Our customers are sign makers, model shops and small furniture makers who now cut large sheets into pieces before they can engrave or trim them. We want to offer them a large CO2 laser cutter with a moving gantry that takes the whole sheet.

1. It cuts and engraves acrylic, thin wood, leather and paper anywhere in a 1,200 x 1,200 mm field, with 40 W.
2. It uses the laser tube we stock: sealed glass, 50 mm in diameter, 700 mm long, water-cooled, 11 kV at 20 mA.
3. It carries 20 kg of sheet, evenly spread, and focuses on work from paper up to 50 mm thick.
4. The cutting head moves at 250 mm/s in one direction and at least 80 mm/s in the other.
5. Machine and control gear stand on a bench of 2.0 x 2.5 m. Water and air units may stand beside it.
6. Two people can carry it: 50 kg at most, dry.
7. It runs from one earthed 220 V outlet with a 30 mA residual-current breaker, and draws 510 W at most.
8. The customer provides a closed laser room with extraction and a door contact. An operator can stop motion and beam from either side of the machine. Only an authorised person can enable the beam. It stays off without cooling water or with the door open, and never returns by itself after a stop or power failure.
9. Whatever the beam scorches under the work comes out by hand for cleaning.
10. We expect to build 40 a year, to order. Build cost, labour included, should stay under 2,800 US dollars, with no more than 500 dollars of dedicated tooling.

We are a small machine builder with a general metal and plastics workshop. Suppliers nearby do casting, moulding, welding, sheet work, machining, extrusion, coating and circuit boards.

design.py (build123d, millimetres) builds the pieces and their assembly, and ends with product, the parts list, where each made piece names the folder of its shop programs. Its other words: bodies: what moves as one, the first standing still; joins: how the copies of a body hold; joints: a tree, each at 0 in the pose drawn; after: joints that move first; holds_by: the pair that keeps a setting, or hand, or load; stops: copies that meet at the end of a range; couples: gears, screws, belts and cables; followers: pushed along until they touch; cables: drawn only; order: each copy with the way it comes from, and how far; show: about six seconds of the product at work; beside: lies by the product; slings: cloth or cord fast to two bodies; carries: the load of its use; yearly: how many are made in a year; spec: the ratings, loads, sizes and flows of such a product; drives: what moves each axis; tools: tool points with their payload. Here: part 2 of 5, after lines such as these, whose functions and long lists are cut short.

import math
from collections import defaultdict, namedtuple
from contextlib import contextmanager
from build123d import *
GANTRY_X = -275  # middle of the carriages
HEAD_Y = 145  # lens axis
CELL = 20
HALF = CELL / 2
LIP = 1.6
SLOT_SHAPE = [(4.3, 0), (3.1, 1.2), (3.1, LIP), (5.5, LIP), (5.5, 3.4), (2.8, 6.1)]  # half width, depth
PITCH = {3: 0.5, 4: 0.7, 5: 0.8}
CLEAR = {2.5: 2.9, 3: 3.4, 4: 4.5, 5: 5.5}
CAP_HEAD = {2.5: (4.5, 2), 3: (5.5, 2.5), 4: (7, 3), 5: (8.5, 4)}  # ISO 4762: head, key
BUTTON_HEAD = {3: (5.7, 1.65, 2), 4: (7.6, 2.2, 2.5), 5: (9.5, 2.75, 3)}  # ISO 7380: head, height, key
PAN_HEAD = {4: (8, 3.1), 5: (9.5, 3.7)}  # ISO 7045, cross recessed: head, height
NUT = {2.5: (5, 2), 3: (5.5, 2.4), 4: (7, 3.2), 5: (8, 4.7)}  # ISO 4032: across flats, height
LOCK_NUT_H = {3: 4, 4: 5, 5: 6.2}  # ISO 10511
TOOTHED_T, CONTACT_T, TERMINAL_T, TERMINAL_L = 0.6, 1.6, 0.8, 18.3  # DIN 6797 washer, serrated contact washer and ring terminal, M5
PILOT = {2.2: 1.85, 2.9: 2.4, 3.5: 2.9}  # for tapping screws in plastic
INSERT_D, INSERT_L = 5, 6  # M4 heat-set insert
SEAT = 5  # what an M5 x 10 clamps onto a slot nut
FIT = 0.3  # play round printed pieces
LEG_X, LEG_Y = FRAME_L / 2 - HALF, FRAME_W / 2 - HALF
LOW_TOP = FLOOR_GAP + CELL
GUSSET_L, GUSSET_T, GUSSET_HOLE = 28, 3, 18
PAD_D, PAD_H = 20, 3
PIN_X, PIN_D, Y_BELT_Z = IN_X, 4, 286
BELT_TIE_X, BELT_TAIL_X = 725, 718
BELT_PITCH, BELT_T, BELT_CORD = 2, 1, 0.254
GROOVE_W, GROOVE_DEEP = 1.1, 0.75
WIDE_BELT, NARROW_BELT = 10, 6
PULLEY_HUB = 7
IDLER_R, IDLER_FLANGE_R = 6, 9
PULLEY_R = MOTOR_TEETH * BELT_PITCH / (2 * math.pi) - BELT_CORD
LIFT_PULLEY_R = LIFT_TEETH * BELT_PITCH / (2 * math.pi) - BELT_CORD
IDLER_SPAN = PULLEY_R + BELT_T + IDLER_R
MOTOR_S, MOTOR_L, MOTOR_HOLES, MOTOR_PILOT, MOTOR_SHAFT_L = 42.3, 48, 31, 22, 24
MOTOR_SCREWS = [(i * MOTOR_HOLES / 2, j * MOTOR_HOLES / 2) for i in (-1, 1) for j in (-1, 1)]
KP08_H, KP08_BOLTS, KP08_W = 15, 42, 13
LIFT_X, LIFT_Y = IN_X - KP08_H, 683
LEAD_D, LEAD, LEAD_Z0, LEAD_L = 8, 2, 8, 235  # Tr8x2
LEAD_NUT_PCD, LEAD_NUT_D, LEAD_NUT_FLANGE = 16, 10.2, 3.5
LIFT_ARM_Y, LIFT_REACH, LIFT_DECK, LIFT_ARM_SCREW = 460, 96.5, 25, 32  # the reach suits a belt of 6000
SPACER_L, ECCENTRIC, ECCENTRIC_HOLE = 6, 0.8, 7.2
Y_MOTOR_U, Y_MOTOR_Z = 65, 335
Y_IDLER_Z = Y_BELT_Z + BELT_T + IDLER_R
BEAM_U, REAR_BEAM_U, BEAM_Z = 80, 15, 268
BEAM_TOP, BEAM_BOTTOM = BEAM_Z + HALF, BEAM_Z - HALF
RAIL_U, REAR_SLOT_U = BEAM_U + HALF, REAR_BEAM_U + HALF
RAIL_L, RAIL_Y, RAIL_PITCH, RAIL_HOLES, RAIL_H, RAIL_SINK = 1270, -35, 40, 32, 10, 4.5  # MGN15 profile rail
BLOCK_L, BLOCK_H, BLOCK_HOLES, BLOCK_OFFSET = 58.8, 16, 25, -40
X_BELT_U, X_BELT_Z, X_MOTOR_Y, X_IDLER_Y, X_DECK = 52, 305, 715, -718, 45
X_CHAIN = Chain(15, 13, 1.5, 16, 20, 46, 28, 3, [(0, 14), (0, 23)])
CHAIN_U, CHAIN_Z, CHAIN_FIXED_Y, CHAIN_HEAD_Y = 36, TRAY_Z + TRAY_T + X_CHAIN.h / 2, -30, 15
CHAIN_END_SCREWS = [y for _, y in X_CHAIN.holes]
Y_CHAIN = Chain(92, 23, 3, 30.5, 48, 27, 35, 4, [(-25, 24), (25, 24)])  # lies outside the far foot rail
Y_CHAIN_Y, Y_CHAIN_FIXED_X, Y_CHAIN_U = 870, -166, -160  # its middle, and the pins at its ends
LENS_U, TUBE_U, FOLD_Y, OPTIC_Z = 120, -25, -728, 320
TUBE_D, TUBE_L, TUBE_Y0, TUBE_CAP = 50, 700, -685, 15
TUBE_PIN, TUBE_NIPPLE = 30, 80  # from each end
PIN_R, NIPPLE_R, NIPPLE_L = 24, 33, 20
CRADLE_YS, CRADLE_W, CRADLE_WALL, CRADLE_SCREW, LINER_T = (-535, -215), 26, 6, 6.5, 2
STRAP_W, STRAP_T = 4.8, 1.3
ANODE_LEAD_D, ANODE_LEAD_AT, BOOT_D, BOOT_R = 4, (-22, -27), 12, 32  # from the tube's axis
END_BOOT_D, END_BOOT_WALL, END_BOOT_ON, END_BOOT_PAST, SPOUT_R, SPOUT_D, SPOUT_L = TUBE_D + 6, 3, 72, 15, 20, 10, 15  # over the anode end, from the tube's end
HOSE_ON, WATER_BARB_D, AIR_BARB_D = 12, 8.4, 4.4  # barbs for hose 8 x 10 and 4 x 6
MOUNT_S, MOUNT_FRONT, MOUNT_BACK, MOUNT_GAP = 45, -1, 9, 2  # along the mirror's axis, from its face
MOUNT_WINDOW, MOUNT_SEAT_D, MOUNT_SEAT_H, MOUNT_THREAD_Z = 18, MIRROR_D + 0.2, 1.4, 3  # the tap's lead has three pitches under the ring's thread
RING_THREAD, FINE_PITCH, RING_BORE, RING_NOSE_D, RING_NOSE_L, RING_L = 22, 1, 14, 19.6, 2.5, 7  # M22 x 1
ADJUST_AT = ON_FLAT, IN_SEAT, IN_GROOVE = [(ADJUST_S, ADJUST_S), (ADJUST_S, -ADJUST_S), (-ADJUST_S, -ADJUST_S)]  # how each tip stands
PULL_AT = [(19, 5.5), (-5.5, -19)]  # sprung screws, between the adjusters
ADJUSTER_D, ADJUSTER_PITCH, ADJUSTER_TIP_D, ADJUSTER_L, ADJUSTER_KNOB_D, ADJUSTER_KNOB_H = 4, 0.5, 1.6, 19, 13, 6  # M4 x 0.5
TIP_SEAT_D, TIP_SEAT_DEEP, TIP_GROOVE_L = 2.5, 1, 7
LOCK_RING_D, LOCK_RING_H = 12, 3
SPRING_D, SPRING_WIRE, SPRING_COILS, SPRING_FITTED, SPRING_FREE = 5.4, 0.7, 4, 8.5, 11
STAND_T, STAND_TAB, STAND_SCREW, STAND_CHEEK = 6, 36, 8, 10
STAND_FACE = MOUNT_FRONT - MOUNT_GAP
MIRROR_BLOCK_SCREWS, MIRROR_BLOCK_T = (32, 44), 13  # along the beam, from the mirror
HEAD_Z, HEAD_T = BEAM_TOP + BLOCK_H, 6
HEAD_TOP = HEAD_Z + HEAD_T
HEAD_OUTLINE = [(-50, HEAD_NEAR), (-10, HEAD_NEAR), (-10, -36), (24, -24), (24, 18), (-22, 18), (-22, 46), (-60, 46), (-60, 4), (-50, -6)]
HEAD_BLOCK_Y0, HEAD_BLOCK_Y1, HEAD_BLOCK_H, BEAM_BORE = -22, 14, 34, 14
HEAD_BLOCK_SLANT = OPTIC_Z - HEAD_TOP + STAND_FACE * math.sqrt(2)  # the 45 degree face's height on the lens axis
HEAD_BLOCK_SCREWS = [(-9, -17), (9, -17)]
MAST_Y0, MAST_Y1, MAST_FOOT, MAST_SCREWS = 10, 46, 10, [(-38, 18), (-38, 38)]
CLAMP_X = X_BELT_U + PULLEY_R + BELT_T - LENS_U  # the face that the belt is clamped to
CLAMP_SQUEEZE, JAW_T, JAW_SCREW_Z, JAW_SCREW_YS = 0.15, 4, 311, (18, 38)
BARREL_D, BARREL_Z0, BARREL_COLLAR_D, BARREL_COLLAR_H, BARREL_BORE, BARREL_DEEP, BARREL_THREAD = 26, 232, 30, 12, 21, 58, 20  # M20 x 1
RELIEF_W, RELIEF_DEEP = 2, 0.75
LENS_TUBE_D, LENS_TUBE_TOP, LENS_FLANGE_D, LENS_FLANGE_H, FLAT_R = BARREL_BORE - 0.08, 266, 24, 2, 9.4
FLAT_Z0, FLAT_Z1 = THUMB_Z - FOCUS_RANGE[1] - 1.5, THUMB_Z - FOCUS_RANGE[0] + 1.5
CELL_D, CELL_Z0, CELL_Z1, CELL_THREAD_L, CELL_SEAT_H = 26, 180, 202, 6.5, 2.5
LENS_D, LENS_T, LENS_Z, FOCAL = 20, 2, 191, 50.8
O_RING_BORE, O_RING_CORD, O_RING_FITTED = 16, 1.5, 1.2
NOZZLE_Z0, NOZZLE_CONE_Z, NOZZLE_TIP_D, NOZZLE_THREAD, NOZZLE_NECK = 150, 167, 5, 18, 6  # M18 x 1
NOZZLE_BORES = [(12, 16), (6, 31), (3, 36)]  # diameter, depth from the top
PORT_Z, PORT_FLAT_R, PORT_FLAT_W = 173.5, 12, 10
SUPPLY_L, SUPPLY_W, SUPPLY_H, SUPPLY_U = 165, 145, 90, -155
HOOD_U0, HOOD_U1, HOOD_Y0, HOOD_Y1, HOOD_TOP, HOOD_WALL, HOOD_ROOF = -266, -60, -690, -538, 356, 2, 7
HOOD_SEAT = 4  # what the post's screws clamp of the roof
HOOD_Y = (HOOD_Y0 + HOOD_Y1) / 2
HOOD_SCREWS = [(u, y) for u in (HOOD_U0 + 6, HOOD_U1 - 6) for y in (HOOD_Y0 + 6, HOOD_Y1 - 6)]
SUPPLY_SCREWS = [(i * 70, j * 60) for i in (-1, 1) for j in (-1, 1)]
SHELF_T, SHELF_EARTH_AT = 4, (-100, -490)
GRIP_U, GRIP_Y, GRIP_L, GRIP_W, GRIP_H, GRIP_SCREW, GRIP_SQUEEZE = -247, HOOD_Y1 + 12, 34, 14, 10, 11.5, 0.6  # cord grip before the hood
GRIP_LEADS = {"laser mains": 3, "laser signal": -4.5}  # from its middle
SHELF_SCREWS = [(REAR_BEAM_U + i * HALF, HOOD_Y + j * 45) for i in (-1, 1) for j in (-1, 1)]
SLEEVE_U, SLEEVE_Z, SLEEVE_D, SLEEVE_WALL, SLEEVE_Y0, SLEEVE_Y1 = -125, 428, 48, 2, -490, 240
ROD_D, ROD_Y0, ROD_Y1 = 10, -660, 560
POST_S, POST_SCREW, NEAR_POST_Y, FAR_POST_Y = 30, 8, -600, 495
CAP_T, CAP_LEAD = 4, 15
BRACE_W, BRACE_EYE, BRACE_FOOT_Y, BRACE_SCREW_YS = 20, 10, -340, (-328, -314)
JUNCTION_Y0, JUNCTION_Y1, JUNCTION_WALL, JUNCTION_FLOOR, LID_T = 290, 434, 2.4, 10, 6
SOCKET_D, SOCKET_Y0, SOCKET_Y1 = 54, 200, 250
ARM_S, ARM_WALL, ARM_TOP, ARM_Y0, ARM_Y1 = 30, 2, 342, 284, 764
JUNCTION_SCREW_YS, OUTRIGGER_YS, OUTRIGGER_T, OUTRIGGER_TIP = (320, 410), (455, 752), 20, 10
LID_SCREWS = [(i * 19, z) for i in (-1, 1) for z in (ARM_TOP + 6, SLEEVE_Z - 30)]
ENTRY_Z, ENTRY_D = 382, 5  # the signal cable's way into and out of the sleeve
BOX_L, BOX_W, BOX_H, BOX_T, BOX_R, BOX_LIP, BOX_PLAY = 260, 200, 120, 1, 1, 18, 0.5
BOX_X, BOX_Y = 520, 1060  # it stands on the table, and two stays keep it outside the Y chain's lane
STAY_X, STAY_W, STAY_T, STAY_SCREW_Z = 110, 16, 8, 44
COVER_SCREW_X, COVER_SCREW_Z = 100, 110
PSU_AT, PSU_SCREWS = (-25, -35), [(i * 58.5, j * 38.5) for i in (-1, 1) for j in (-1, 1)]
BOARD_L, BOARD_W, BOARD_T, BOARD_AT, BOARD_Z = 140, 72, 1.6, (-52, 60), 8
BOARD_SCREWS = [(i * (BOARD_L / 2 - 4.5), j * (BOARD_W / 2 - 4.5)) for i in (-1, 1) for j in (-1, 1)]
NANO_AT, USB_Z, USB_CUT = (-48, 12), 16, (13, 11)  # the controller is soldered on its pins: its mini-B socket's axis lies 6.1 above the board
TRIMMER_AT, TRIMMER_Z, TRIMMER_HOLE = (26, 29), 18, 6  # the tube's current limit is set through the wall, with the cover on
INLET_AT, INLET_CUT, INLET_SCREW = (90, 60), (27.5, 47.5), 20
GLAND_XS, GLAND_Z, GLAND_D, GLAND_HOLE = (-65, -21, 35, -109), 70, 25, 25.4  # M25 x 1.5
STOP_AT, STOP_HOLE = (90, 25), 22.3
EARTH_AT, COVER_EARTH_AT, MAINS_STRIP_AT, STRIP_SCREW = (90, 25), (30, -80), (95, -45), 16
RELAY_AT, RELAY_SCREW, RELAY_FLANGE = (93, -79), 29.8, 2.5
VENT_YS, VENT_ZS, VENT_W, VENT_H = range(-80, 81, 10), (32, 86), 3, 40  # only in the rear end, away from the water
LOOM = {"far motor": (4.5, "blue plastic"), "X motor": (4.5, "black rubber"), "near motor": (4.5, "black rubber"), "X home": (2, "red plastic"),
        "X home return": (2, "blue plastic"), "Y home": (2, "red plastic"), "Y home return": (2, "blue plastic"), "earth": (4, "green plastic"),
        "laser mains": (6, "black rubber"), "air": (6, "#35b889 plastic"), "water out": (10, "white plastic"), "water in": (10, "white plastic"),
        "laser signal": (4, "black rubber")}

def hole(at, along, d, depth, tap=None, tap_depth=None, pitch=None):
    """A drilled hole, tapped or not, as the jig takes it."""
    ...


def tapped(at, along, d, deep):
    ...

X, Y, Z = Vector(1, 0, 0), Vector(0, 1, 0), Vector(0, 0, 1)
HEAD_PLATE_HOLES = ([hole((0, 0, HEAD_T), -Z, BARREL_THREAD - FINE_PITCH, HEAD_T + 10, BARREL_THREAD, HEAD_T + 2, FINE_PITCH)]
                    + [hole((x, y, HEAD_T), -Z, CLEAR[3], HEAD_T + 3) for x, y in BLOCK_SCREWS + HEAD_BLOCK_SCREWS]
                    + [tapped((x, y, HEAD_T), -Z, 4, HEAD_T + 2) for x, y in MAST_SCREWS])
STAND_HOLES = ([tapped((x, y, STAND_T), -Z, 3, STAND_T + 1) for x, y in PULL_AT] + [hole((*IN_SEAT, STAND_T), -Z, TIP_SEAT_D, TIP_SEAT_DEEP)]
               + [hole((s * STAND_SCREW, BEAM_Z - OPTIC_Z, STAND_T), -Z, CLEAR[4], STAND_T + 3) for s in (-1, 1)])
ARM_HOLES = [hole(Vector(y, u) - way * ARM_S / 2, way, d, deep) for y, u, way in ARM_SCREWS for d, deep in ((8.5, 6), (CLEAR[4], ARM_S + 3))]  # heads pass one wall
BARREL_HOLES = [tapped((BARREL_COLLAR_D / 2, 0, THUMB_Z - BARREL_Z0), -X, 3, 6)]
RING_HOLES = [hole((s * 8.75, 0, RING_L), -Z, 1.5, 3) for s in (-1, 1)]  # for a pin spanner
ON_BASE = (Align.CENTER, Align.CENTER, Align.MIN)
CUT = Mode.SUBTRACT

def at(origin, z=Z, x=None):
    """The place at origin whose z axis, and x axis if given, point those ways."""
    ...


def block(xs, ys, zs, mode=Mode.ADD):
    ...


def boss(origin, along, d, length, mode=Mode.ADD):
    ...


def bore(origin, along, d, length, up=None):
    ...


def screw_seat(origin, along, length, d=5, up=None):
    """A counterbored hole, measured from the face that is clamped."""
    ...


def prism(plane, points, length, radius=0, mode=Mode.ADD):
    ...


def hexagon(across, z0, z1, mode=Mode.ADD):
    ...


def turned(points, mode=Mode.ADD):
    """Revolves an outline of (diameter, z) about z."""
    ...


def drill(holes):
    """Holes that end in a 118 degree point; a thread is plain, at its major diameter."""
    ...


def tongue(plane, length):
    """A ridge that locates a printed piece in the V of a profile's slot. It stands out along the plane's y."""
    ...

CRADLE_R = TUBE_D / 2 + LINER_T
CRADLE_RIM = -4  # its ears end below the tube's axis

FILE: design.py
def make_tube_cradle():
    """Overhangs the rear beam. A strap round the tube runs through the channel under the seat."""
    side, base, toe = CRADLE_R + CRADLE_WALL, BEAM_TOP - OPTIC_Z, REAR_BEAM_U + CELL - TUBE_U
    with BuildPart() as cradle:
        prism(Plane.XZ.offset(-CRADLE_W / 2), [(-side, CRADLE_RIM), (-side, base + 18), (18 - side, base), (toe, base), (toe, base + SEAT), (side + 8, base + SEAT),
                                               (side, base + 20), (side, CRADLE_RIM)], CRADLE_W, 1.5)
        tongue(Plane((REAR_BEAM_U - HALF - TUBE_U, -CRADLE_W / 2, base), X, Y), CRADLE_W)
        bore((0, -CRADLE_W / 2, 0), Y, 2 * CRADLE_R, CRADLE_W)
        bore((ANODE_LEAD_AT[0], -CRADLE_W / 2, ANODE_LEAD_AT[1]), Y, ANODE_LEAD_D + 2 * FIT, CRADLE_W)
        with BuildSketch(Plane.XZ):
            Circle(CRADLE_R + 2 + STRAP_T + 2 * FIT)
            Circle(CRADLE_R + 2, mode=CUT)
        extrude(amount=STRAP_W / 2 + FIT, both=True, mode=CUT)
        for s in (-1, 1):
            bore((REAR_SLOT_U - TUBE_U, s * CRADLE_SCREW, base), Z, CLEAR[5], SEAT)
    return cradle.part


# ======== Mirrors ========
def make_mirror_plate():
    """The mirror's face lies at the origin and looks toward -z."""
    with BuildPart() as plate:
        with BuildSketch(Plane.XY.offset(MOUNT_FRONT)):
            RectangleRounded(MOUNT_S, MOUNT_S, 2)
        extrude(amount=MOUNT_BACK - MOUNT_FRONT)
        for d, z in ((MOUNT_WINDOW, MOUNT_FRONT), (MOUNT_SEAT_D, 0), (RING_THREAD - FINE_PITCH, MOUNT_SEAT_H), (RING_THREAD, MOUNT_THREAD_Z)):
            bore((0, 0, z), Z, d, MOUNT_BACK - z)
        with Locations(*ADJUST_AT):
            Hole(ADJUSTER_D / 2)
        with Locations(*PULL_AT):
            Hole(CLEAR[3] / 2)
    return plate.part


RING_OUTSIDE = [(RING_NOSE_D - 0.6, 0), (RING_NOSE_D, 0.3), (RING_NOSE_D, RING_NOSE_L), (RING_THREAD - 1.2, RING_NOSE_L), (RING_THREAD, RING_NOSE_L + 0.6), (RING_THREAD, RING_L)]


def make_mirror_ring():
    with BuildPart() as ring:
        turned(RING_OUTSIDE + [(RING_BORE, RING_L), (RING_BORE, 0)])
        drill(RING_HOLES)
    return ring.part


ADJUSTER_OUTSIDE = [(ADJUSTER_TIP_D, 0), (ADJUSTER_D, (ADJUSTER_D - ADJUSTER_TIP_D) / 2), (ADJUSTER_D, ADJUSTER_L), (ADJUSTER_KNOB_D - 1, ADJUSTER_L),
                    (ADJUSTER_KNOB_D, ADJUSTER_L + 0.5), (ADJUSTER_KNOB_D, ADJUSTER_L + ADJUSTER_KNOB_H)]
ADJUSTER_THREAD_L = ADJUSTER_L - 2


def make_adjuster():
    with BuildPart() as adjuster:
        turned([(0, 0)] + ADJUSTER_OUTSIDE + [(0, ADJUSTER_L + ADJUSTER_KNOB_H)])
    return adjuster.part


LOCK_RING_OUTSIDE = [(LOCK_RING_D - 1, 0), (LOCK_RING_D, 0.5), (LOCK_RING_D, LOCK_RING_H)]


def make_lock_ring():
    """A knurled nut that locks an adjuster against the mirror plate."""
    with BuildPart() as ring:
        turned([(ADJUSTER_D, 0)] + LOCK_RING_OUTSIDE + [(ADJUSTER_D, LOCK_RING_H)])
    return ring.part


def tip_groove(face):
    """It points at the second adjuster's seat, so that the two locate the mirror plate without straining it."""
    with BuildSketch(face) as groove:
        with Locations(IN_GROOVE):
            SlotOverall(TIP_GROOVE_L, TIP_SEAT_D)
    extrude(groove.sketch, amount=-TIP_SEAT_DEEP, mode=CUT)


def make_mirror_spring():
    """Drawn as the room that its coils take"""
    with BuildPart() as spring:
        Cylinder(SPRING_D / 2, SPRING_FITTED, align=ON_BASE)
        Hole(SPRING_D / 2 - SPRING_WIRE)
    return spring.part


def make_mirror_stand():
    side, low = MOUNT_S / 2, BEAM_BOTTOM + 1 - OPTIC_Z
    tab = [(STAND_TAB / 2, low), (STAND_TAB / 2, low + 22)]
    cheek = [(side + STAND_CHEEK, low + 26), (side + STAND_CHEEK, side - 4), (side, side)]
    with BuildPart() as stand:
        prism(Plane.XY, tab + cheek + [(-side, side), (-side, low + 30)] + [(-x, y) for x, y in tab[::-1]], STAND_T, 3)
        with BuildSketch():
            SlotOverall(31, 16)  # passes the beam in and out at 45 degrees
        extrude(amount=STAND_T, mode=CUT)
        drill(STAND_HOLES)
        tip_groove(Plane.XY.offset(STAND_T))
    return stand.part


def make_mirror_block():
    """Sets a mirror stand at 45 degrees to the side of a beam. The origin lies under the mirror."""
    wall, inward, along = BEAM_U + CELL - LENS_U, (Y - X).normalized(), (X + Y).normalized()
    middle = inward * (STAND_T - STAND_FACE)
    tip = middle + along * STAND_TAB / 2
    with BuildPart() as mount:
        prism(Plane.XY.offset(-HALF), [(wall, middle.Y - 12), (middle.X - 12, middle.Y - 12), (tip.X, tip.Y), (tip.X - 6, tip.Y + 6), (wall + MIRROR_BLOCK_T, tip.Y + 6),
                                       (wall + MIRROR_BLOCK_T, MIRROR_BLOCK_SCREWS[1] + 8), (wall, MIRROR_BLOCK_SCREWS[1] + 8)], CELL, 1)
        tongue(Plane((wall, -4, 0), -Z, Y), MIRROR_BLOCK_SCREWS[0] - 2)
        for y in MIRROR_BLOCK_SCREWS:
            screw_seat((wall, y, 0), X, MIRROR_BLOCK_T, up=Z)
        for s in (-1, 1):
            bore(middle + along * s * STAND_SCREW, inward, INSERT_D, INSERT_L + 1)
    return mount.part


# ======== Head ========
def make_head_plate():
    with BuildPart() as plate:
        prism(Plane.XY, HEAD_OUTLINE, HEAD_T, 3)
        drill(HEAD_PLATE_HOLES)
    return plate.part


HEAD_MIRROR = at((0, 0, OPTIC_Z - HEAD_TOP), (Y + Z).normalized(), X)  # on the head block
HEAD_BLOCK_HOLES = ([hole((0, 0, 0), Z, BEAM_BORE, HEAD_BLOCK_H), hole((0, HEAD_BLOCK_Y0, OPTIC_Z - HEAD_TOP), Y, BEAM_BORE, 30)]
                    + [tapped((x, y, 0), Z, 3, 7) for x, y in HEAD_BLOCK_SCREWS]
                    + [hole((HEAD_MIRROR * Pos(x, y, STAND_FACE)).position, -(Y + Z).normalized(), 3 - PITCH[3], 6.3, 3, 5.5) for x, y in PULL_AT]
                    + [hole((HEAD_MIRROR * Pos(*IN_SEAT, STAND_FACE)).position, -(Y + Z).normalized(), TIP_SEAT_D, TIP_SEAT_DEEP)])


def make_head_block():
    with BuildPart() as head:
        prism(Plane.YZ.offset(-MOUNT_S / 2), [(HEAD_BLOCK_Y0, 0), (HEAD_BLOCK_Y1, 0), (HEAD_BLOCK_Y1, HEAD_BLOCK_SLANT - HEAD_BLOCK_Y1),
                                              (HEAD_BLOCK_SLANT - HEAD_BLOCK_H, HEAD_BLOCK_H), (HEAD_BLOCK_Y0, HEAD_BLOCK_H)], MOUNT_S)
        drill(HEAD_BLOCK_HOLES)
        tip_groove(Plane(HEAD_MIRROR).offset(STAND_FACE))
    return head.part


MAST_TOP = CHAIN_Z + 2 * X_CHAIN.r - X_CHAIN.h / 2


def make_chain_mast():
    """Takes the X belt at its foot and the drag chain on its arm."""
    high, toe, chain = MAST_TOP - HEAD_TOP, MAST_SCREWS[0][0] + 8, CHAIN_U - LENS_U
    with BuildPart() as mast:
        prism(Plane.XZ.offset(-MAST_Y1), [(CLAMP_X, 0), (toe, 0), (toe, MAST_FOOT), (CLAMP_X + 16, MAST_FOOT), (CLAMP_X + 11, MAST_FOOT + 5), (CLAMP_X + 11, high),
                                          (chain - 8, high), (chain - 8, high - 10), (CLAMP_X - 6, high - 10), (CLAMP_X, high - 16)], MAST_Y1 - MAST_Y0)
        for x, y in MAST_SCREWS:
            bore((x, y, 0), Z, CLEAR[4], MAST_FOOT)
        for y in JAW_SCREW_YS:
            bore((CLAMP_X, y, JAW_SCREW_Z - HEAD_TOP), X, PILOT[2.9], 9.5)
        for y in CHAIN_END_SCREWS:
            bore((chain, CHAIN_HEAD_Y + y, high), -Z, PILOT[2.9], 10)
    return mast.part


def make_belt_jaw():
    """Rocks on its heel and squeezes both ends of the X belt against the mast, with their teeth in its grooves."""
    grip, low = BELT_T - CLAMP_SQUEEZE, X_BELT_Z - NARROW_BELT / 2 - 1 - JAW_SCREW_Z
    with BuildPart() as jaw:
        prism(Plane.XZ.offset(-MAST_Y1), [(-grip - JAW_T, low), (-grip, low), (-grip, 3), (0, 3), (0, 7), (-grip - JAW_T, 7)], MAST_Y1 - MAST_Y0)
        for y in JAW_SCREW_YS:
            bore((0, y, 0), -X, CLEAR[3], grip + JAW_T)
        with Locations((-grip, (MAST_Y0 + MAST_Y1) / 2, low)):
            with GridLocations(1, BELT_PITCH, 1, (MAST_Y1 - MAST_Y0) // BELT_PITCH - 1):
                Box(2 * GROOVE_DEEP, GROOVE_W, NARROW_BELT + 1.5, align=ON_BASE, mode=CUT)
    return jaw.part


def relief(d, z):
    """The groove in which a fine thread ends, from z upward."""
    turned([(d - 2 * RELIEF_DEEP, z), (d + 0.2, z), (d + 0.2, z + RELIEF_W), (d - 2 * RELIEF_DEEP, z + RELIEF_W)], CUT)


BARREL_L = HEAD_Z - BARREL_Z0
BARREL_OUTSIDE = [(BARREL_THREAD - 1.2, BARREL_L + HEAD_T - 0.2), (BARREL_THREAD, BARREL_L + HEAD_T - 0.8), (BARREL_THREAD, BARREL_L), (BARREL_D - 0.6, BARREL_L),
                  (BARREL_D, BARREL_L - 0.3), (BARREL_D, BARREL_COLLAR_H + 2), (BARREL_COLLAR_D, BARREL_COLLAR_H), (BARREL_COLLAR_D, 0.5), (BARREL_COLLAR_D - 1, 0)]
BARREL_INSIDE = [(BARREL_BORE + 1, 0), (BARREL_BORE, 0.5), (BARREL_BORE, BARREL_DEEP), (BEAM_BORE, BARREL_DEEP)]


def make_barrel():
    with BuildPart() as barrel:
        turned(BARREL_OUTSIDE + BARREL_INSIDE + [(BEAM_BORE, BARREL_OUTSIDE[0][1])])
        relief(BARREL_THREAD, BARREL_L)
        drill(BARREL_HOLES)
    return barrel.part


LENS_NOSE = LENS_Z + LENS_T + O_RING_FITTED - CELL_Z1  # the lens tube's origin is its seat on the cell
LENS_TUBE_THREAD_L = 6
LENS_TUBE_LOWER = [(RING_NOSE_D - 0.6, LENS_NOSE), (RING_NOSE_D, LENS_NOSE + 0.3), (RING_NOSE_D, -LENS_TUBE_THREAD_L), (RING_THREAD - 1.2, -LENS_TUBE_THREAD_L),
                   (RING_THREAD, 0.6 - LENS_TUBE_THREAD_L), (RING_THREAD, 0), (LENS_FLANGE_D, 0)]
LENS_TUBE_UPPER = [(LENS_TUBE_D - 1, LENS_TUBE_TOP - CELL_Z1), (LENS_TUBE_D, LENS_TUBE_TOP - CELL_Z1 - 0.5), (LENS_TUBE_D, LENS_FLANGE_H), (LENS_FLANGE_D, LENS_FLANGE_H)]


def make_lens_tube():
    with BuildPart() as tube:
        turned([(BEAM_BORE, LENS_NOSE)] + LENS_TUBE_LOWER + LENS_TUBE_UPPER[::-1] + [(BEAM_BORE, LENS_TUBE_TOP - CELL_Z1)])
        relief(RING_THREAD, -RELIEF_W)
        block((FLAT_R, LENS_TUBE_D), (-HALF, HALF), (FLAT_Z0 - CELL_Z1, FLAT_Z1 - CELL_Z1), CUT)  # the thumb screw's flat ends the focus travel
    return tube.part


CELL_H = CELL_Z1 - CELL_Z0
CELL_INSIDE = [(RING_THREAD - FINE_PITCH, CELL_H), (RING_THREAD - FINE_PITCH, LENS_Z + CELL_SEAT_H - CELL_Z0), (MOUNT_SEAT_D, LENS_Z + CELL_SEAT_H - CELL_Z0 - 0.4),
               (MOUNT_SEAT_D, LENS_Z - CELL_Z0), (NOZZLE_THREAD - FINE_PITCH, LENS_Z - CELL_Z0)]


def make_lens_cell():
    with BuildPart() as cell:
        turned([(CELL_D - 1, 0), (CELL_D, 0.5), (CELL_D, CELL_H - 0.5), (CELL_D - 1, CELL_H)] + CELL_INSIDE + [(NOZZLE_THREAD - FINE_PITCH, 0)])
        bore((0, 0, CELL_H), -Z, RING_THREAD, CELL_THREAD_L)
        bore((0, 0, 0), Z, NOZZLE_THREAD, NOZZLE_NECK + 2)
    return cell.part


NOZZLE_H = CELL_Z0 - NOZZLE_Z0
NOZZLE_CONE = [(NOZZLE_TIP_D, 0), (CELL_D, NOZZLE_CONE_Z - NOZZLE_Z0)]
NOZZLE_UPPER = [(NOZZLE_THREAD - 1.2, NOZZLE_H + NOZZLE_NECK), (NOZZLE_THREAD, NOZZLE_H + NOZZLE_NECK - 0.6), (NOZZLE_THREAD, NOZZLE_H), (CELL_D - 1, NOZZLE_H), (CELL_D, NOZZLE_H - 0.5)]
NOZZLE_PORT = tapped((PORT_FLAT_R, 0, PORT_Z - NOZZLE_Z0), -X, 5, 8)


def make_nozzle():
    with BuildPart() as nozzle:
        turned([(0, 0)] + NOZZLE_CONE + NOZZLE_UPPER[::-1] + [(0, NOZZLE_H + NOZZLE_NECK)])
        relief(NOZZLE_THREAD, NOZZLE_H)
        drill([hole((0, 0, NOZZLE_H + NOZZLE_NECK), -Z, d, deep) for d, deep in NOZZLE_BORES])
        with Locations((PORT_FLAT_R, 0, PORT_Z - NOZZLE_Z0)):
            Box(2, CELL_D, PORT_FLAT_W, align=(Align.MIN, Align.CENTER, Align.CENTER), mode=CUT)
        drill([NOZZLE_PORT])
    return nozzle.part


# ======== Laser supply and cable sleeve ========
def make_supply_shelf():
    front, tip, ledge = REAR_BEAM_U + CELL, BRACE_SCREW_YS[1] + 10, GRIP_Y + GRIP_W
    with BuildPart() as shelf:
        prism(Plane.XY, [(HOOD_U0, HOOD_Y0), (front, HOOD_Y0), (front, HOOD_Y1), (SLEEVE_U + 45, HOOD_Y1), (SLEEVE_U + 14, tip), (SLEEVE_U - 14, tip),
                         (SLEEVE_U - 42, ledge), (HOOD_U0, ledge)], SHELF_T, 4)
        with Locations(SHELF_EARTH_AT, *SHELF_SCREWS):
            Hole(CLEAR[5] / 2)
        with Locations(*HOOD_SCREWS, *[(SUPPLY_U + x, HOOD_Y + y) for x, y in SUPPLY_SCREWS], *[(SLEEVE_U, y) for y in BRACE_SCREW_YS],
                       *[(GRIP_U + s * GRIP_SCREW, GRIP_Y) for s in (-1, 1)]):
            Hole(CLEAR[4] / 2)
    return shelf.part


def make_cord_grip():
    """Squeezes the laser supply's two cords against the shelf."""
    with BuildPart() as grip:
        Box(GRIP_L, GRIP_W, GRIP_H, align=ON_BASE)
        fillet(grip.edges().filter_by(Axis.Z), 3)
        with GridLocations(2 * GRIP_SCREW, 1, 2, 1):
            Hole(CLEAR[4] / 2)
        for name, x in GRIP_LEADS.items():
            with Locations((x, 0, 0)):
                Box(LOOM[name][0] + FIT, GRIP_W, LOOM[name][0] - GRIP_SQUEEZE, align=ON_BASE, mode=CUT)
    return grip.part


HV_OUTLETS = {"anode": Vector(46.5, SUPPLY_W / 2, 42), "cathode": Vector(46.5, SUPPLY_W / 2, 57)}  # on the laser supply


def make_supply_hood():
    """Keeps fingers off the laser supply's terminals, and carries the near post."""
    high = HOOD_TOP - BEAM_BOTTOM
    with BuildPart() as hood:
        block((HOOD_U0, HOOD_U1), (HOOD_Y0, HOOD_Y1), (0, high))
        fillet(hood.edges().filter_by(Axis.Z), 4)
        block((HOOD_U0 + 11, HOOD_U1 - 11), (HOOD_Y0 + HOOD_WALL, HOOD_Y1 - HOOD_WALL), (0, high - HOOD_ROOF), CUT)
        block((HOOD_U0 + HOOD_WALL, HOOD_U1 - HOOD_WALL), (HOOD_Y0 + 11, HOOD_Y1 - 11), (0, high - HOOD_ROOF), CUT)
        block((SUPPLY_U - 65, SUPPLY_U + 70), (HOOD_Y0 + 20, NEAR_POST_Y - POST_S / 2 - 3), (0, high), CUT)  # the fan blows out here
        wall, outlet = (HOOD_Y1 - HOOD_WALL, HOOD_Y1), SUPPLY_U + HV_OUTLETS["anode"].X
        for k in range(7):
            block((SUPPLY_U - 40 + 12 * k, SUPPLY_U - 35 + 12 * k), wall, (20, 70), CUT)  # air inlet
        block((outlet - 4, outlet + 4), wall, (0, 70), CUT)  # open below, so that the hood goes on and off over the tube's leads
        block((GRIP_U - 7.5, GRIP_U + 7.5), wall, (0, 8), CUT)  # likewise for the cords
        for x, y in HOOD_SCREWS:
            bore((x, y, 0), Z, PILOT[3.5], 12)
        for s in (-1, 1):
            for d, z in ((CLEAR[4], high), (8.5, high - HOOD_SEAT)):
                bore((SLEEVE_U, NEAR_POST_Y + s * POST_SCREW, z), -Z, d, HOOD_ROOF)
    return hood.part


def rod_post(base):
    with BuildPart() as post:
        Box(POST_S, POST_S, SLEEVE_Z + 9 - base, align=ON_BASE)
        chamfer(post.edges().filter_by(Axis.Y).group_by(Axis.Z)[-1], 7)
        bore((0, -POST_S / 2, SLEEVE_Z - base), Y, ROD_D + 2 * FIT, POST_S)
        chamfer(post.edges().filter_by(GeomType.CIRCLE), 0.5)
        for s in (-1, 1):
            bore((0, s * POST_SCREW, 0), Z, INSERT_D, INSERT_L + 3)
    return post.part


def make_near_post():
    return rod_post(HOOD_TOP)


def make_far_post():
    return rod_post(ARM_TOP)


def make_sleeve_rod():
    with BuildPart() as rod:
        Cylinder(ROD_D / 2, ROD_Y1 - ROD_Y0, align=ON_BASE)
    return rod.part


def make_sleeve():
    with BuildPart() as pipe:
        Cylinder(SLEEVE_D / 2, SLEEVE_Y1 - SLEEVE_Y0, align=ON_BASE)
        Hole(SLEEVE_D / 2 - SLEEVE_WALL)
    return pipe.part


def make_sleeve_cap():
    plug, eye = SLEEVE_D - 2 * SLEEVE_WALL - 2 * FIT, ROD_D + 2 * FIT
    with BuildPart() as cap:
        turned([(eye, -CAP_T), (SLEEVE_D - 2, -CAP_T), (SLEEVE_D, 1 - CAP_T), (SLEEVE_D, 0), (plug, 0), (plug, 11), (plug - 2, 12), (eye, 12)])
        with Locations((-CAP_LEAD, 0)):
            Hole(ENTRY_D / 2)
    return cap.part


def make_brace():
    """Slants from the rod, at the sleeve's cap, down to the shelf."""
    eye, high, toe = SLEEVE_Y0 - CAP_T, SLEEVE_Z - BEAM_BOTTOM, BRACE_SCREW_YS[1] + 7
    with BuildPart() as brace:
        prism(Plane.YZ.offset(-BRACE_W / 2), [(eye - BRACE_EYE, high + 14), (eye - BRACE_EYE, high - 39), (eye + 18, high - 39), (BRACE_FOOT_Y - 16, 0), (toe, 0), (toe, 11),
                                              (BRACE_FOOT_Y - 10, 11), (eye + 21, high - 25), (eye, high - 25), (eye, high + 14)], BRACE_W, 0.8)
        bore((0, eye, high), -Y, ROD_D + 2 * FIT, BRACE_EYE, up=X)
        for y in BRACE_SCREW_YS:
            bore((0, y, 0), Z, PILOT[3.5], 11)
    return brace.part


def junction_outline(plane, inset=0, floor=0):
    with BuildSketch(plane) as outline:
        Circle(SLEEVE_D / 2 - inset)
        Rectangle(SLEEVE_D - 2 * inset, SLEEVE_Z - ARM_TOP - floor, align=(Align.CENTER, Align.MAX))
    return outline.sketch


def make_junction_box():
    """Ends the sleeve, and leads the laser's signal cable into it unbroken. The rod is its z axis; it is open at z = 0."""
    long = JUNCTION_Y1 - JUNCTION_Y0
    with BuildPart() as box:
        extrude(junction_outline(Plane.XY), amount=-long)
        extrude(junction_outline(Plane.XY, JUNCTION_WALL, JUNCTION_FLOOR), amount=4 - long, mode=CUT)
        for x, z in LID_SCREWS:
            block((x - 4, x + 4), (z - SLEEVE_Z - 4, z - SLEEVE_Z + 4), (-long, 0))
            bore((x, z - SLEEVE_Z, 0), -Z, PILOT[2.9], 10)
        bore((0, 0, 0), -Z, ROD_D + 2 * FIT, long)
        bore((0, ENTRY_Z - SLEEVE_Z, 0), -Z, ENTRY_D, long)
        for y in JUNCTION_SCREW_YS:
            bore((0, ARM_TOP - SLEEVE_Z, JUNCTION_Y0 - y), Y, INSERT_D, JUNCTION_FLOOR - JUNCTION_WALL)
    return box.part


def make_junction_lid():
    """Closes the box, and takes the sleeve in its socket."""
    mouth, neck, floor, pipe = JUNCTION_Y0 - SOCKET_Y0, JUNCTION_Y0 - SOCKET_Y1, JUNCTION_Y0 - SLEEVE_Y1, SLEEVE_D + 2 * FIT
    with BuildPart() as lid:
        extrude(junction_outline(Plane.XY), amount=LID_T)
        turned([(0, LID_T), (SLEEVE_D - 1, LID_T), (SLEEVE_D - 1, neck - 4), (SOCKET_D, neck), (SOCKET_D, mouth), (0, mouth)])
        turned([(0, 0), (40, 0), (40, floor), (pipe, floor), (pipe, mouth - 0.5), (pipe + 1, mouth), (0, mouth)], CUT)
        for x, z in LID_SCREWS:
            bore((x, z - SLEEVE_Z, 0), Z, CLEAR[3], LID_T)
    return lid.part


def make_sleeve_arm():
    with BuildPart() as arm:
        with BuildSketch(Plane.YZ.offset(ARM_Y0)):
            RectangleRounded(ARM_S, ARM_S, ARM_WALL)
            Rectangle(ARM_S - 2 * ARM_WALL, ARM_S - 2 * ARM_WALL, mode=CUT)
        extrude(amount=ARM_Y1 - ARM_Y0)
        drill(ARM_HOLES)
    return arm.part


def make_outrigger():
    """Reaches back from the rear beam and carries the sleeve's arm."""
    reach, top = SLEEVE_U - REAR_BEAM_U, ARM_TOP - ARM_S - BEAM_TOP
    with BuildPart() as rigger:
        prism(Plane.XZ.offset(-OUTRIGGER_T / 2), [(CELL, 0), (CELL, 10), (-CELL, 22), (reach + 20, top), (reach - 15, top), (reach - 15, top - OUTRIGGER_TIP),
                                                  (reach + 16, top - OUTRIGGER_TIP), (-CELL - 15, 0)], OUTRIGGER_T, 2)
        for s in (-1, 1):
            screw_seat((s * HALF, 0, 0), Z, top, up=Y)
            bore((reach + s * POST_SCREW, 0, 0), Z, CLEAR[4], top)
    return rigger.part


# ======== Control box ========
def channel(plane, width, low, high, length, open_up):
    """A U of the box's sheet, centred on its plane."""
    with BuildSketch(plane) as section:
        with Locations((0, high if open_up else low)):
            RectangleRounded(width, 2 * (high - low), BOX_R + BOX_T)
            RectangleRounded(width - 2 * BOX_T, 2 * (high - low - BOX_T), BOX_R, mode=CUT)
        with Locations((0, (low + high) / 2)):
            Rectangle(width, high - low, mode=Mode.INTERSECT)
    extrude(section.sketch, amount=length / 2, both=True)


def channel_holes(width, in_floor, in_walls):
    for x, y, d in in_floor:
        bore((x, y, 0), Z, d, BOX_T)
    for side, holes in in_walls.items():
        for x, z, d in holes:
            bore((x, side * width / 2, z), Y * -side, d, BOX_T)


CLINCH_HOLE = 4.2  # M3 clinch nuts and standoffs
BOX_FLOOR_HOLES = ([(PSU_AT[0] + x, PSU_AT[1] + y, CLEAR[3]) for x, y in PSU_SCREWS] + [(BOARD_AT[0] + x, BOARD_AT[1] + y, CLINCH_HOLE) for x, y in BOARD_SCREWS]
                   + [(*EARTH_AT, CLEAR[5])] + [(MAINS_STRIP_AT[0] + s * STRIP_SCREW, MAINS_STRIP_AT[1], CLEAR[2.5]) for s in (-1, 1)]
                   + [(RELAY_AT[0] + s * RELAY_SCREW, RELAY_AT[1], CLEAR[3]) for s in (-1, 1)])
BOX_WALL_HOLES = {side: [(s * COVER_SCREW_X, COVER_SCREW_Z, CLINCH_HOLE) for s in (-1, 1)] for side in (-1, 1)}
BOX_WALL_HOLES[-1] += [(s * STAY_X, STAY_SCREW_Z, CLINCH_HOLE) for s in (-1, 1)]
BOX_WALL_HOLES[1] += [(x, GLAND_Z, GLAND_HOLE) for x in GLAND_XS] + [(INLET_AT[0] + s * INLET_SCREW, INLET_AT[1], CLEAR[3]) for s in (-1, 1)]
BOX_WALL_HOLES[1] += [(BOARD_AT[0] + TRIMMER_AT[0], TRIMMER_Z, TRIMMER_HOLE)]
BOX_WINDOWS = [(*INLET_AT, *INLET_CUT), (BOARD_AT[0] + NANO_AT[0], USB_Z, *USB_CUT)]  # IEC 60320 C14 inlet, USB plug

def make_control_box():
    with BuildPart() as box:
        channel(Plane.YZ, BOX_W, 0, BOX_H - BOX_R, BOX_L, True)
        channel_holes(BOX_W, BOX_FLOOR_HOLES, BOX_WALL_HOLES)
        for x, z, w, h in BOX_WINDOWS:
            block((x - w / 2, x + w / 2), (BOX_W / 2 - BOX_T, BOX_W / 2), (z - h / 2, z + h / 2), CUT)
    return box.part


def make_box_stay():
    """Reaches from the top of the far foot rail to the control box, and is screwed to both from outside."""
    wall, screw_z = BOX_Y - BOX_W / 2 - LEG_Y, PAD_H + STAY_SCREW_Z - LOW_TOP
    with BuildPart() as stay:
        prism(Plane.YZ.offset(-STAY_W / 2), [(-HALF, 0), (wall, 0), (wall, screw_z + 6), (wall - SEAT, screw_z + 6), (wall - SEAT, STAY_T), (-HALF, STAY_T)], STAY_W)
        screw_seat((0, 0, 0), Z, STAY_T)
        bore((0, wall, screw_z), -Y, CLEAR[3], SEAT)
    return stay.part


COVER_L, COVER_W = BOX_L + 2 * (BOX_PLAY + BOX_T), BOX_W + 2 * BOX_T
COVER_END_W, COVER_LIP_L = COVER_W - 2 * (BOX_R + BOX_T + BOX_PLAY), COVER_L - 2 * (BOX_R + BOX_T + BOX_PLAY)


def make_control_cover():
    with BuildPart() as cover:
        channel(Plane.XZ, COVER_L, 0, BOX_H + BOX_T, COVER_END_W, False)
        channel(Plane.YZ, COVER_W, BOX_H - BOX_LIP, BOX_H + BOX_T, COVER_LIP_L, False)
        bore((*STOP_AT, BOX_H), Z, STOP_HOLE, BOX_T)  # 22 mm panel button
        bore((*COVER_EARTH_AT, BOX_H), Z, CLEAR[5], BOX_T)
        for s in (-1, 1):
            bore((s * COVER_SCREW_X, -COVER_W / 2, COVER_SCREW_Z), Y, CLEAR[3], COVER_W)
        with BuildSketch(Plane.YZ):
            with Locations(*[(y, z) for y in VENT_YS for z in VENT_ZS]):
                SlotOverall(VENT_H, VENT_W, rotation=90)
        extrude(amount=-COVER_L / 2, mode=CUT)
    return cover.part


# ======== Standard parts ========
def shank(d, length):
    turned([(0, 0), (d, 0), (d, 0.12 * d - length), (0.76 * d, -length), (0, -length)])


def make_cap_screw(d, length):
    head, key = CAP_HEAD[d]
    with BuildPart() as screw:
        shank(d, length)
        turned([(0, 0), (head, 0), (head, 0.9 * d), (0.9 * head, d), (0, d)])
        hexagon(key, 0.45 * d, d, CUT)
    return screw.part


def make_button_screw(d, length):
    head, high, key = BUTTON_HEAD[d]
    with BuildPart() as screw:
        shank(d, length)
        turned([(0, 0), (head, 0), (head, 0.15 * high), (0.9 * head, 0.4 * high), (0.44 * head, high), (0, high)])
        hexagon(key, 0.4 * high, high, CUT)
    return screw.part


def make_pan_screw(d, length):
    head, high = PAN_HEAD[d]
    with BuildPart() as screw:
        shank(d, length)
        turned([(0, 0), (head, 0), (head, 0.45 * high), (0.6 * head, high), (0, high)])
        with Locations((0, 0, high)):
            Box(d, 0.2 * d, 1.2 * high, mode=CUT)
            Box(0.2 * d, d, 1.2 * high, mode=CUT)
    return screw.part


def make_countersunk_screw():
    with BuildPart() as screw:
        shank(3, 10)
        turned([(0, 0), (6.7, 0), (3, -1.86), (0, -1.86)])
        hexagon(2, -1.3, 0, CUT)
    return screw.part


def make_hexagon_bolt():
    with BuildPart() as bolt:
        shank(5, 30)
        hexagon(NUT[5][0], 0, 3.5)
    return bolt.part


def make_tapping_screw(d, length):
    with BuildPart() as screw:
        turned([(0, -length), (0.2 * d, -length), (d, 0.8 * d - length), (d, 0), (1.9 * d, 0), (1.9 * d, 0.48 * d), (1.25 * d, 0.83 * d), (0, 0.83 * d)])
        with Locations((0, 0, 0.83 * d)):
            Box(d, 0.2 * d, 0.9 * d, mode=CUT)
            Box(0.2 * d, d, 0.9 * d, mode=CUT)
    return screw.part


def make_set_screw(d, length):
    with BuildPart() as screw:
        shank(d, length)
        hexagon(d / 2, -0.39 * length, 0, CUT)
    return screw.part


def make_thumb_screw():
    with BuildPart() as screw:
        Cylinder(6, 2.5, align=ON_BASE)
        with PolarLocations(6, 34):
            Box(0.5, 0.5, 6, rotation=(0, 0, 45), mode=CUT)
        shank(3, 10)
    return screw.part


def make_nut(d, lock=False):
    across, high = NUT[d]
    with BuildPart() as nut:
        hexagon(across, 0, high)
        if lock:
            turned([(0, high), (0.94 * across, high), (0.8 * across, LOCK_NUT_H[d]), (0, LOCK_NUT_H[d])])
        Hole(d / 2)
    return nut.part


def make_ring(inside, outside, high):
    """A washer, shim, spacer, insert or bearing ring."""
    with BuildPart() as ring:
        Cylinder(outside / 2, high, align=ON_BASE)
        Hole(inside / 2)
    return ring.part


def make_toothed_washer():
    """Locks an earth screw and bites into the metal."""
    with BuildPart() as washer:
        add(make_ring(5.3, 10, TOOTHED_T))
        with PolarLocations(5, 8):
            Box(2.4, 1.5, TOOTHED_T, align=ON_BASE, mode=CUT)
    return washer.part


def make_contact_washer():
    """Spans a profile's slot, and its serrated face bites through the oxide on both sides of it."""
    with BuildPart() as washer:
        add(make_ring(5.1, 16, CONTACT_T))
        with PolarLocations(6.5, 16):
            Box(4, 0.6, 0.6, rotation=(45, 0, 0), mode=CUT)
    return washer.part


def make_insert():
    with BuildPart() as insert:
        turned([(4, 0), (INSERT_D, 0), (INSERT_D, -INSERT_L), (4, -INSERT_L)])
    return insert.part


def make_clinch_nut():
    with BuildPart() as nut:
        turned([(3, -0.9), (CLINCH_HOLE, -0.9), (CLINCH_HOLE, 0), (6.3, 0), (6.3, 1.5), (3, 1.5)])
    return nut.part


def make_slot_nut(d, sprung=False):
    """The sprung kind stays where it is put in an upright slot; its coil is drawn as the room that it takes"""
    with BuildPart() as nut:
        prism(Plane.YZ.offset(-2.9), [(-5, 0), (-5, -2.1), (-4, -3.1), (4, -3.1), (5, -2.1), (5, 0)], 5.8)
        for across, high, mode in ((10, -3.1, Mode.INTERSECT), (5.8, 1.3, Mode.ADD)):
            with BuildSketch() as plan:
                Rectangle(5.8, across)
                fillet([v for v in plan.vertices() if v.X * v.Y > 0], 2.6)  # so that it can turn a quarter
            extrude(amount=high, mode=mode)
        if sprung:
            turned([(5.1, -3.1), (5.6, -3.1), (5.6, LIP - SLOT_SHAPE[-1][1]), (5.1, LIP - SLOT_SHAPE[-1][1])])
        Hole(d / 2)
    return nut.part


def make_gusset():
    """Die-cast corner bracket 2028: its legs lie along x and z."""
    with BuildPart() as gusset:
        prism(Plane.XZ.offset(-HALF), [(0, 0), (GUSSET_L, 0), (GUSSET_L, GUSSET_T), (GUSSET_T, GUSSET_L), (0, GUSSET_L)], CELL)
        block((GUSSET_T, GUSSET_L), (2 - HALF, HALF - 2), (GUSSET_T, GUSSET_L), CUT)
        bore((GUSSET_HOLE, 0, 0), Z, CLEAR[5], GUSSET_T)
        bore((0, 0, GUSSET_HOLE), X, CLEAR[5], GUSSET_T)
    return gusset.part


def make_rubber_pad():
    with BuildPart() as pad:
        turned([(0, 0), (PAD_D, 0), (0.84 * PAD_D, -PAD_H), (0, -PAD_H)])
    return pad.part


def make_eccentric_spacer():
    with BuildPart() as spacer:
        Cylinder(4, 1, align=ON_BASE)
        with BuildSketch(Plane.XY.offset(1)):
            with Locations((ECCENTRIC, 0)):
                RegularPolygon(5, 6, major_radius=False)
        extrude(amount=SPACER_L - 1)
        boss((ECCENTRIC, 0, SPACER_L), Z, ECCENTRIC_HOLE - 0.1, 2.5)
        Hole(2.5)
    return spacer.part


def make_collar(d):
    with BuildPart() as collar:
        Cylinder(d, d, align=ON_BASE)
        chamfer(collar.edges().filter_by(GeomType.CIRCLE), 0.5)
        Hole(d / 2)
        bore((0, 0, d / 2), X, d / 2, d)
    return collar.part


# ======== Bought drive parts ========
def motor_slice(z0, z1):
    with BuildSketch(Plane.XY.offset(z0)) as outline:
        Rectangle(MOTOR_S, MOTOR_S)
        chamfer(outline.vertices(), 4.5)
    extrude(outline.sketch, amount=z1 - z0)


def make_motor_caps():
    with BuildPart() as caps:
        motor_slice(-8, 0)
        motor_slice(-MOTOR_L, 9 - MOTOR_L)
        Cylinder(MOTOR_PILOT / 2, 2, align=ON_BASE)
        bore((0, 0, -7), Z, 5.2, 9)
        for x, y in MOTOR_SCREWS:
            bore((x, y, 0), -Z, 3, 4.5)
            bore((x, y, -MOTOR_L), Z, 5.6, 1.2)
    return caps.part


def make_motor_stator():
    with BuildPart() as stator:
        motor_slice(9 - MOTOR_L, -8)
    return stator.part


def make_motor_shaft():
    with BuildPart() as shaft:
        turned([(0, -6.8), (5, -6.8), (5, MOTOR_SHAFT_L - 0.3), (4.4, MOTOR_SHAFT_L), (0, MOTOR_SHAFT_L)])
        block((2, 3), (-2.5, 2.5), (MOTOR_SHAFT_L - 17, MOTOR_SHAFT_L), CUT)
    return shaft.part


MOTOR_PLUG = Vector(0, -MOTOR_S / 2 - 7, 4.5 - MOTOR_L)


def make_motor_plug():
    with BuildPart() as plug:
        block((-7, 7), (MOTOR_PLUG.Y, -MOTOR_S / 2), (MOTOR_PLUG.Z - 3, MOTOR_PLUG.Z + 3))
    return plug.part


def make_pulley(teeth, belt, shaft, hub, flange, screw):
    """GT2 pulley with its hub on z = 0 and two set screws."""
    radius, top = teeth * BELT_PITCH / (2 * math.pi) - BELT_CORD, PULLEY_HUB + belt + 2
    with BuildPart() as pulley:
        Cylinder(hub / 2, PULLEY_HUB, align=ON_BASE)
        with BuildSketch(Plane.XY.offset(PULLEY_HUB + 1)):
            Circle(radius)
            with PolarLocations(radius, teeth):
                Rectangle(1.5, 1.1, mode=CUT)
        extrude(amount=belt + 1)
        for z in (PULLEY_HUB, top):
            boss((0, 0, z), Z, flange, 1)
        Hole(shaft / 2)
        for way in (X, Y):
            bore((0, 0, PULLEY_HUB / 2), way, screw, hub)
    return pulley.part


def make_idler_rim(belt):
    face = belt / 2 + 0.5
    with BuildPart() as rim:
        half = [(2 * IDLER_R, face), (2 * IDLER_FLANGE_R, face), (2 * IDLER_FLANGE_R, face + 0.7), (8.2, face + 0.7)]
        turned(half + [(d, -z) for d, z in half[::-1]])
    return rim.part


def make_idler_hub(belt):
    with BuildPart() as hub:
        Cylinder(4, belt + 3)
        Hole(2.5)
    return hub.part


def make_pillow_block():
    """KP08: the shaft runs along z, and the base lies toward +x."""
    with BuildPart() as housing:
        with BuildSketch():
            Circle(13.5)
            Polygon((0, -13.5), (KP08_H - 5, -15), (KP08_H - 5, -27.5), (KP08_H, -27.5), (KP08_H, 27.5), (KP08_H - 5, 27.5), (KP08_H - 5, 15), (0, 13.5), align=None)
            Circle(6.2, mode=CUT)
        extrude(amount=KP08_W / 2, both=True)
        for s in (-1, 1):
            bore((0, 0, s * KP08_W / 2), Z * -s, 21, 3)
            bore((KP08_H, s * KP08_BOLTS / 2, 0), -X, CLEAR[5], 5)
    return housing.part


KP08_SCREW_Z = 8.5


def make_pillow_ring():
    with BuildPart() as ring:
        turned([(LEAD_D, -4), (12, -4), (12, 11), (LEAD_D, 11)])
        bore((0, 0, KP08_SCREW_Z), -X, 3, 6)
    return ring.part


def make_lead_screw():
    with BuildPart() as screw:
        Cylinder(LEAD_D / 2, LEAD_L, align=ON_BASE)
        chamfer(screw.edges().filter_by(GeomType.CIRCLE), 0.8)
    return screw.part


def make_lead_nut():
    with BuildPart() as nut:
        turned([(LEAD_D + 0.1, -LEAD_NUT_FLANGE), (22, -LEAD_NUT_FLANGE), (22, 0), (LEAD_NUT_D, 0), (LEAD_NUT_D, 11.5), (LEAD_D + 0.1, 11.5)])
        with PolarLocations(LEAD_NUT_PCD / 2, 4):
            Hole(1.5)
    return nut.part


def belt_outline(wheels, grow):
    """The face inside a belt that runs anticlockwise round (x, y, radius); a negative radius presses on its back."""
    circles = [(Vector(x, y), r + grow if r > 0 else r + grow - BELT_T) for x, y, r in wheels]
    spans = []
    for (a, ra), (b, rb) in zip(circles, circles[1:] + circles[:1]):
        way = (b - a).normalized().rotate(Axis.Z, math.degrees(math.asin((ra - rb) / (b - a).length)))
        right = way.cross(Z)
        spans.append((a + right * ra, b + right * rb, way))
    with BuildSketch() as face:
        with BuildLine():
            for (start, end, way), following in zip(spans, spans[1:] + spans[:1]):
                Line(start, end)
                TangentArc(end, following[0], tangent=way)
        make_face()
    return face.sketch


def closed_belt(wheels):
    with BuildPart() as belt:
        extrude(belt_outline(wheels, BELT_T), amount=NARROW_BELT / 2, both=True)
        extrude(belt_outline(wheels, 0), amount=NARROW_BELT / 2, both=True, mode=CUT)
    return belt.part


def make_x_belt():
    """Its two ends meet under the jaw."""
    return closed_belt([(0, X_IDLER_Y, IDLER_R), (0, X_MOTOR_Y, PULLEY_R)])


def make_lift_belt():
    return closed_belt([(-LIFT_X, -LIFT_Y, LIFT_PULLEY_R), (LIFT_X, -LIFT_Y, LIFT_PULLEY_R), (LEG_X, LIFT_ARM_Y - IDLER_SPAN, -IDLER_R),
                        (LEG_X + LIFT_REACH, LIFT_ARM_Y, PULLEY_R), (LEG_X, LIFT_ARM_Y + IDLER_SPAN, -IDLER_R),
                        (LIFT_X, LIFT_Y, LIFT_PULLEY_R), (-LIFT_X, LIFT_Y, LIFT_PULLEY_R)])


def make_y_belt():
    """The standing run, with each end folded round its pin. It is drawn through under the bight"""
    with BuildPart() as belt:
        with BuildSketch(Plane.XZ):
            Polygon((0, 0), (BELT_TAIL_X, 0), (BELT_TAIL_X, -BELT_T), (PIN_X, -BELT_T), (PIN_X, BELT_T), (0, BELT_T), align=None)
            with Locations((PIN_X, 0)):
                Circle(PIN_D / 2 + BELT_T)
                Circle(PIN_D / 2, mode=CUT)
            mirror(about=Plane.YZ)
        extrude(amount=WIDE_BELT / 2, both=True)
    return belt.part


def make_y_belt_bight():
    """The part of a Y belt that travels with the carriage: up from one idler, over the pulley, down to the other."""
    rise = Y_MOTOR_Z - Y_IDLER_Z
    with BuildPart() as bight:
        with BuildSketch(Plane.XZ):
            with Locations((IDLER_SPAN, -rise)):
                Circle(IDLER_R + BELT_T)
                Circle(IDLER_R, mode=CUT)
                Rectangle(IDLER_SPAN, IDLER_R - 0.2, align=Align.MAX, mode=Mode.INTERSECT)
            with Locations((PULLEY_R, 0)):
                Rectangle(BELT_T, rise, align=(Align.MIN, Align.MAX))
            mirror(about=Plane.YZ)
        extrude(amount=WIDE_BELT / 2, both=True)
        with BuildSketch(Plane.XZ):
            Circle(PULLEY_R + BELT_T)
            Circle(PULLEY_R, mode=CUT)
            Rectangle(2 * IDLER_SPAN, IDLER_SPAN, align=(Align.CENTER, Align.MIN), mode=Mode.INTERSECT)
        extrude(amount=WIDE_BELT / 2, both=True)
    return bight.part


def make_belt_tie():
    with BuildPart() as tie:
        with BuildSketch(Plane.YZ):
            RectangleRounded(WIDE_BELT + 2, 2 * BELT_T + 2, 1)
            Rectangle(WIDE_BELT, 2 * BELT_T, mode=CUT)
        extrude(amount=1.25, both=True)
        block((-2.3, 2.3), (-WIDE_BELT / 2 - 4, -WIDE_BELT / 2 - 0.5), (-2.5, 2))
    return tie.part


def make_rail():
    with BuildPart() as rail:
        rail_bar(RAIL_L, 0)
        with Locations((0, 0, RAIL_H)):
            with GridLocations(RAIL_PITCH, 1, RAIL_HOLES, 1):
                CounterBoreHole(1.75, 3, RAIL_SINK)
    return rail.part


def rail_bar(length, play, mode=Mode.ADD):
    side, waist = 7.5 + play, 6.3 + play
    half = [(side, -play), (side, 4.5), (waist, 5.8), (waist, 6.8), (side, 8), (side, RAIL_H - 0.5 + play), (side - 0.5, RAIL_H + play)]
    prism(Plane.YZ.offset(-length / 2), half + [(-y, z) for y, z in half[::-1]], length, mode=mode)


def make_rail_block():
    with BuildPart() as carriage:
        block((-21.7, 21.7), (-16, 16), (4, BLOCK_H))
        block((-BLOCK_L / 2, BLOCK_L / 2), (-15.5, 15.5), (4, BLOCK_H - 0.6))
        rail_bar(BLOCK_L, 0.15, CUT)
        with Locations((0, 0, BLOCK_H)):
            with GridLocations(BLOCK_HOLES, BLOCK_HOLES, 2, 2):
                Hole(1.5, 4)
    return carriage.part


def chain_pins(chain, fixed, moving):
    """A drag chain's pivots in y and z, from its fixed end round the bend to its moving end."""
    arc = math.pi * chain.r
    bend = (fixed + moving + arc - chain.links * chain.pitch) / 2
    pins = []
    for k in range(chain.links + 1):
        past = k * chain.pitch - (fixed - bend)
        turn = min(max(past, 0), arc) / chain.r
        pins.append(Vector(bend - chain.r * math.sin(turn) + max(-past, past - arc, 0), chain.r * (1 - math.cos(turn))))
    return pins


X_PINS = chain_pins(X_CHAIN, CHAIN_FIXED_Y, HEAD_Y + CHAIN_HEAD_Y)
Y_PINS = chain_pins(Y_CHAIN, Y_CHAIN_FIXED_X, GANTRY_X + Y_CHAIN_U)


def make_drag_chain(chain, pins):
    links = [Location((a + b) / 2, math.degrees(math.atan2(b.Y - a.Y, b.X - a.X))) for a, b in zip(pins, pins[1:])]
    eye = chain.h / 2 - 1.5
    with BuildPart() as run:
        with BuildSketch(Plane.YZ.offset(-chain.w / 2), Plane.YZ.offset(chain.w / 2 - chain.wall)):
            with Locations(*links):
                Rectangle(chain.pitch - eye - 0.5, chain.h)
            with Locations(*pins):
                Circle(eye)
                Circle(chain.wall, mode=CUT)
        extrude(amount=chain.wall)
        with BuildSketch(Plane.YZ):
            with Locations(*links):
                with GridLocations(1, chain.h - chain.wall, 1, 2):
                    Rectangle(chain.pitch / 2, chain.wall)
        extrude(amount=chain.w / 2 - chain.wall, both=True)
    return run.part


def make_chain_end(chain):
    side, heel = chain.w / 2 - chain.wall, 0.5 - chain.pitch / 4
    with BuildPart() as end:
        prism(Plane.YZ.offset(-side), [(heel, 0), (chain.end_l, 0), (chain.end_l, chain.wall + 2.5), (chain.h - 3, chain.h), (heel, chain.h)], 2 * side)
        boss((-side - 0.6, 0, chain.h / 2), X, 2 * chain.wall - 0.1, 2 * side + 1.2)
        block((chain.wall - side, side - chain.wall), (heel, chain.end_l), (chain.wall, chain.h), CUT)
        for x, y in chain.holes:
            bore((x, y, 0), Z, CLEAR[chain.screw], chain.wall)
    return end.part


# ======== Bought optics and fluid parts ========
def make_laser_tube():
    """Sealed glass tube along z, output end first: discharge bore, water jacket and gas reservoir."""
    def both_ends(half):
        return half + [(d, TUBE_L - z) for d, z in half[::-1]]
    with BuildPart() as tube:
        turned(both_ends([(10, TUBE_CAP), (24, TUBE_CAP), (24, 42), (40, 48), (TUBE_D, 60)]))
        turned(both_ends([(24, 50), (39, 50), (TUBE_D - 4, 61)]), CUT)
        turned(both_ends([(13, 70), (21, 70)]), CUT)
        for z, s in ((TUBE_NIPPLE, 1), (TUBE_L - TUBE_NIPPLE, -1)):
            boss((0, 10.5, z), Y, 7, NIPPLE_R - 10.5)
            boss((0, NIPPLE_R, z - 5 * s), Z * s, WATER_BARB_D, NIPPLE_L + 5)
            bore((0, 8, z), Y, 4.5, NIPPLE_R - 8)
            bore((0, NIPPLE_R, z - 3 * s), Z * s, 5, NIPPLE_L + 3)
    return tube.part


def make_tube_mirrors():
    """The output coupler, the rear mirror and the two electrodes' pins."""
    with BuildPart() as ends:
        for z, s in ((0, 1), (TUBE_L, -1)):
            boss((0, 0, z), Z * s, 28, TUBE_CAP)
            boss((0, 12, z + s * TUBE_PIN), Y, 2, PIN_R - 12)
        bore((0, 0, 0), Z, 12, TUBE_CAP - 3)
    return ends.part


def make_anode_boot():
    """Covers the whole high-voltage end: pin, mirror cap and neck. It is stretched over the glass, sealed and tied, and its spout grips the lead."""
    inside, floor = TUBE_D - 0.4, END_BOOT_PAST - END_BOOT_WALL
    with BuildPart() as boot:
        turned([(inside, -END_BOOT_ON), (END_BOOT_D, -END_BOOT_ON), (END_BOOT_D, END_BOOT_PAST), (0, END_BOOT_PAST), (0, floor), (inside, floor)])
        fillet(boot.edges().group_by(Axis.Z)[-1].filter_by(GeomType.CIRCLE), 2)
        boss((0, SPOUT_R, END_BOOT_PAST), Z, SPOUT_D, SPOUT_L)
        bore((0, SPOUT_R, floor), Z, ANODE_LEAD_D, END_BOOT_WALL + SPOUT_L)
    return boot.part
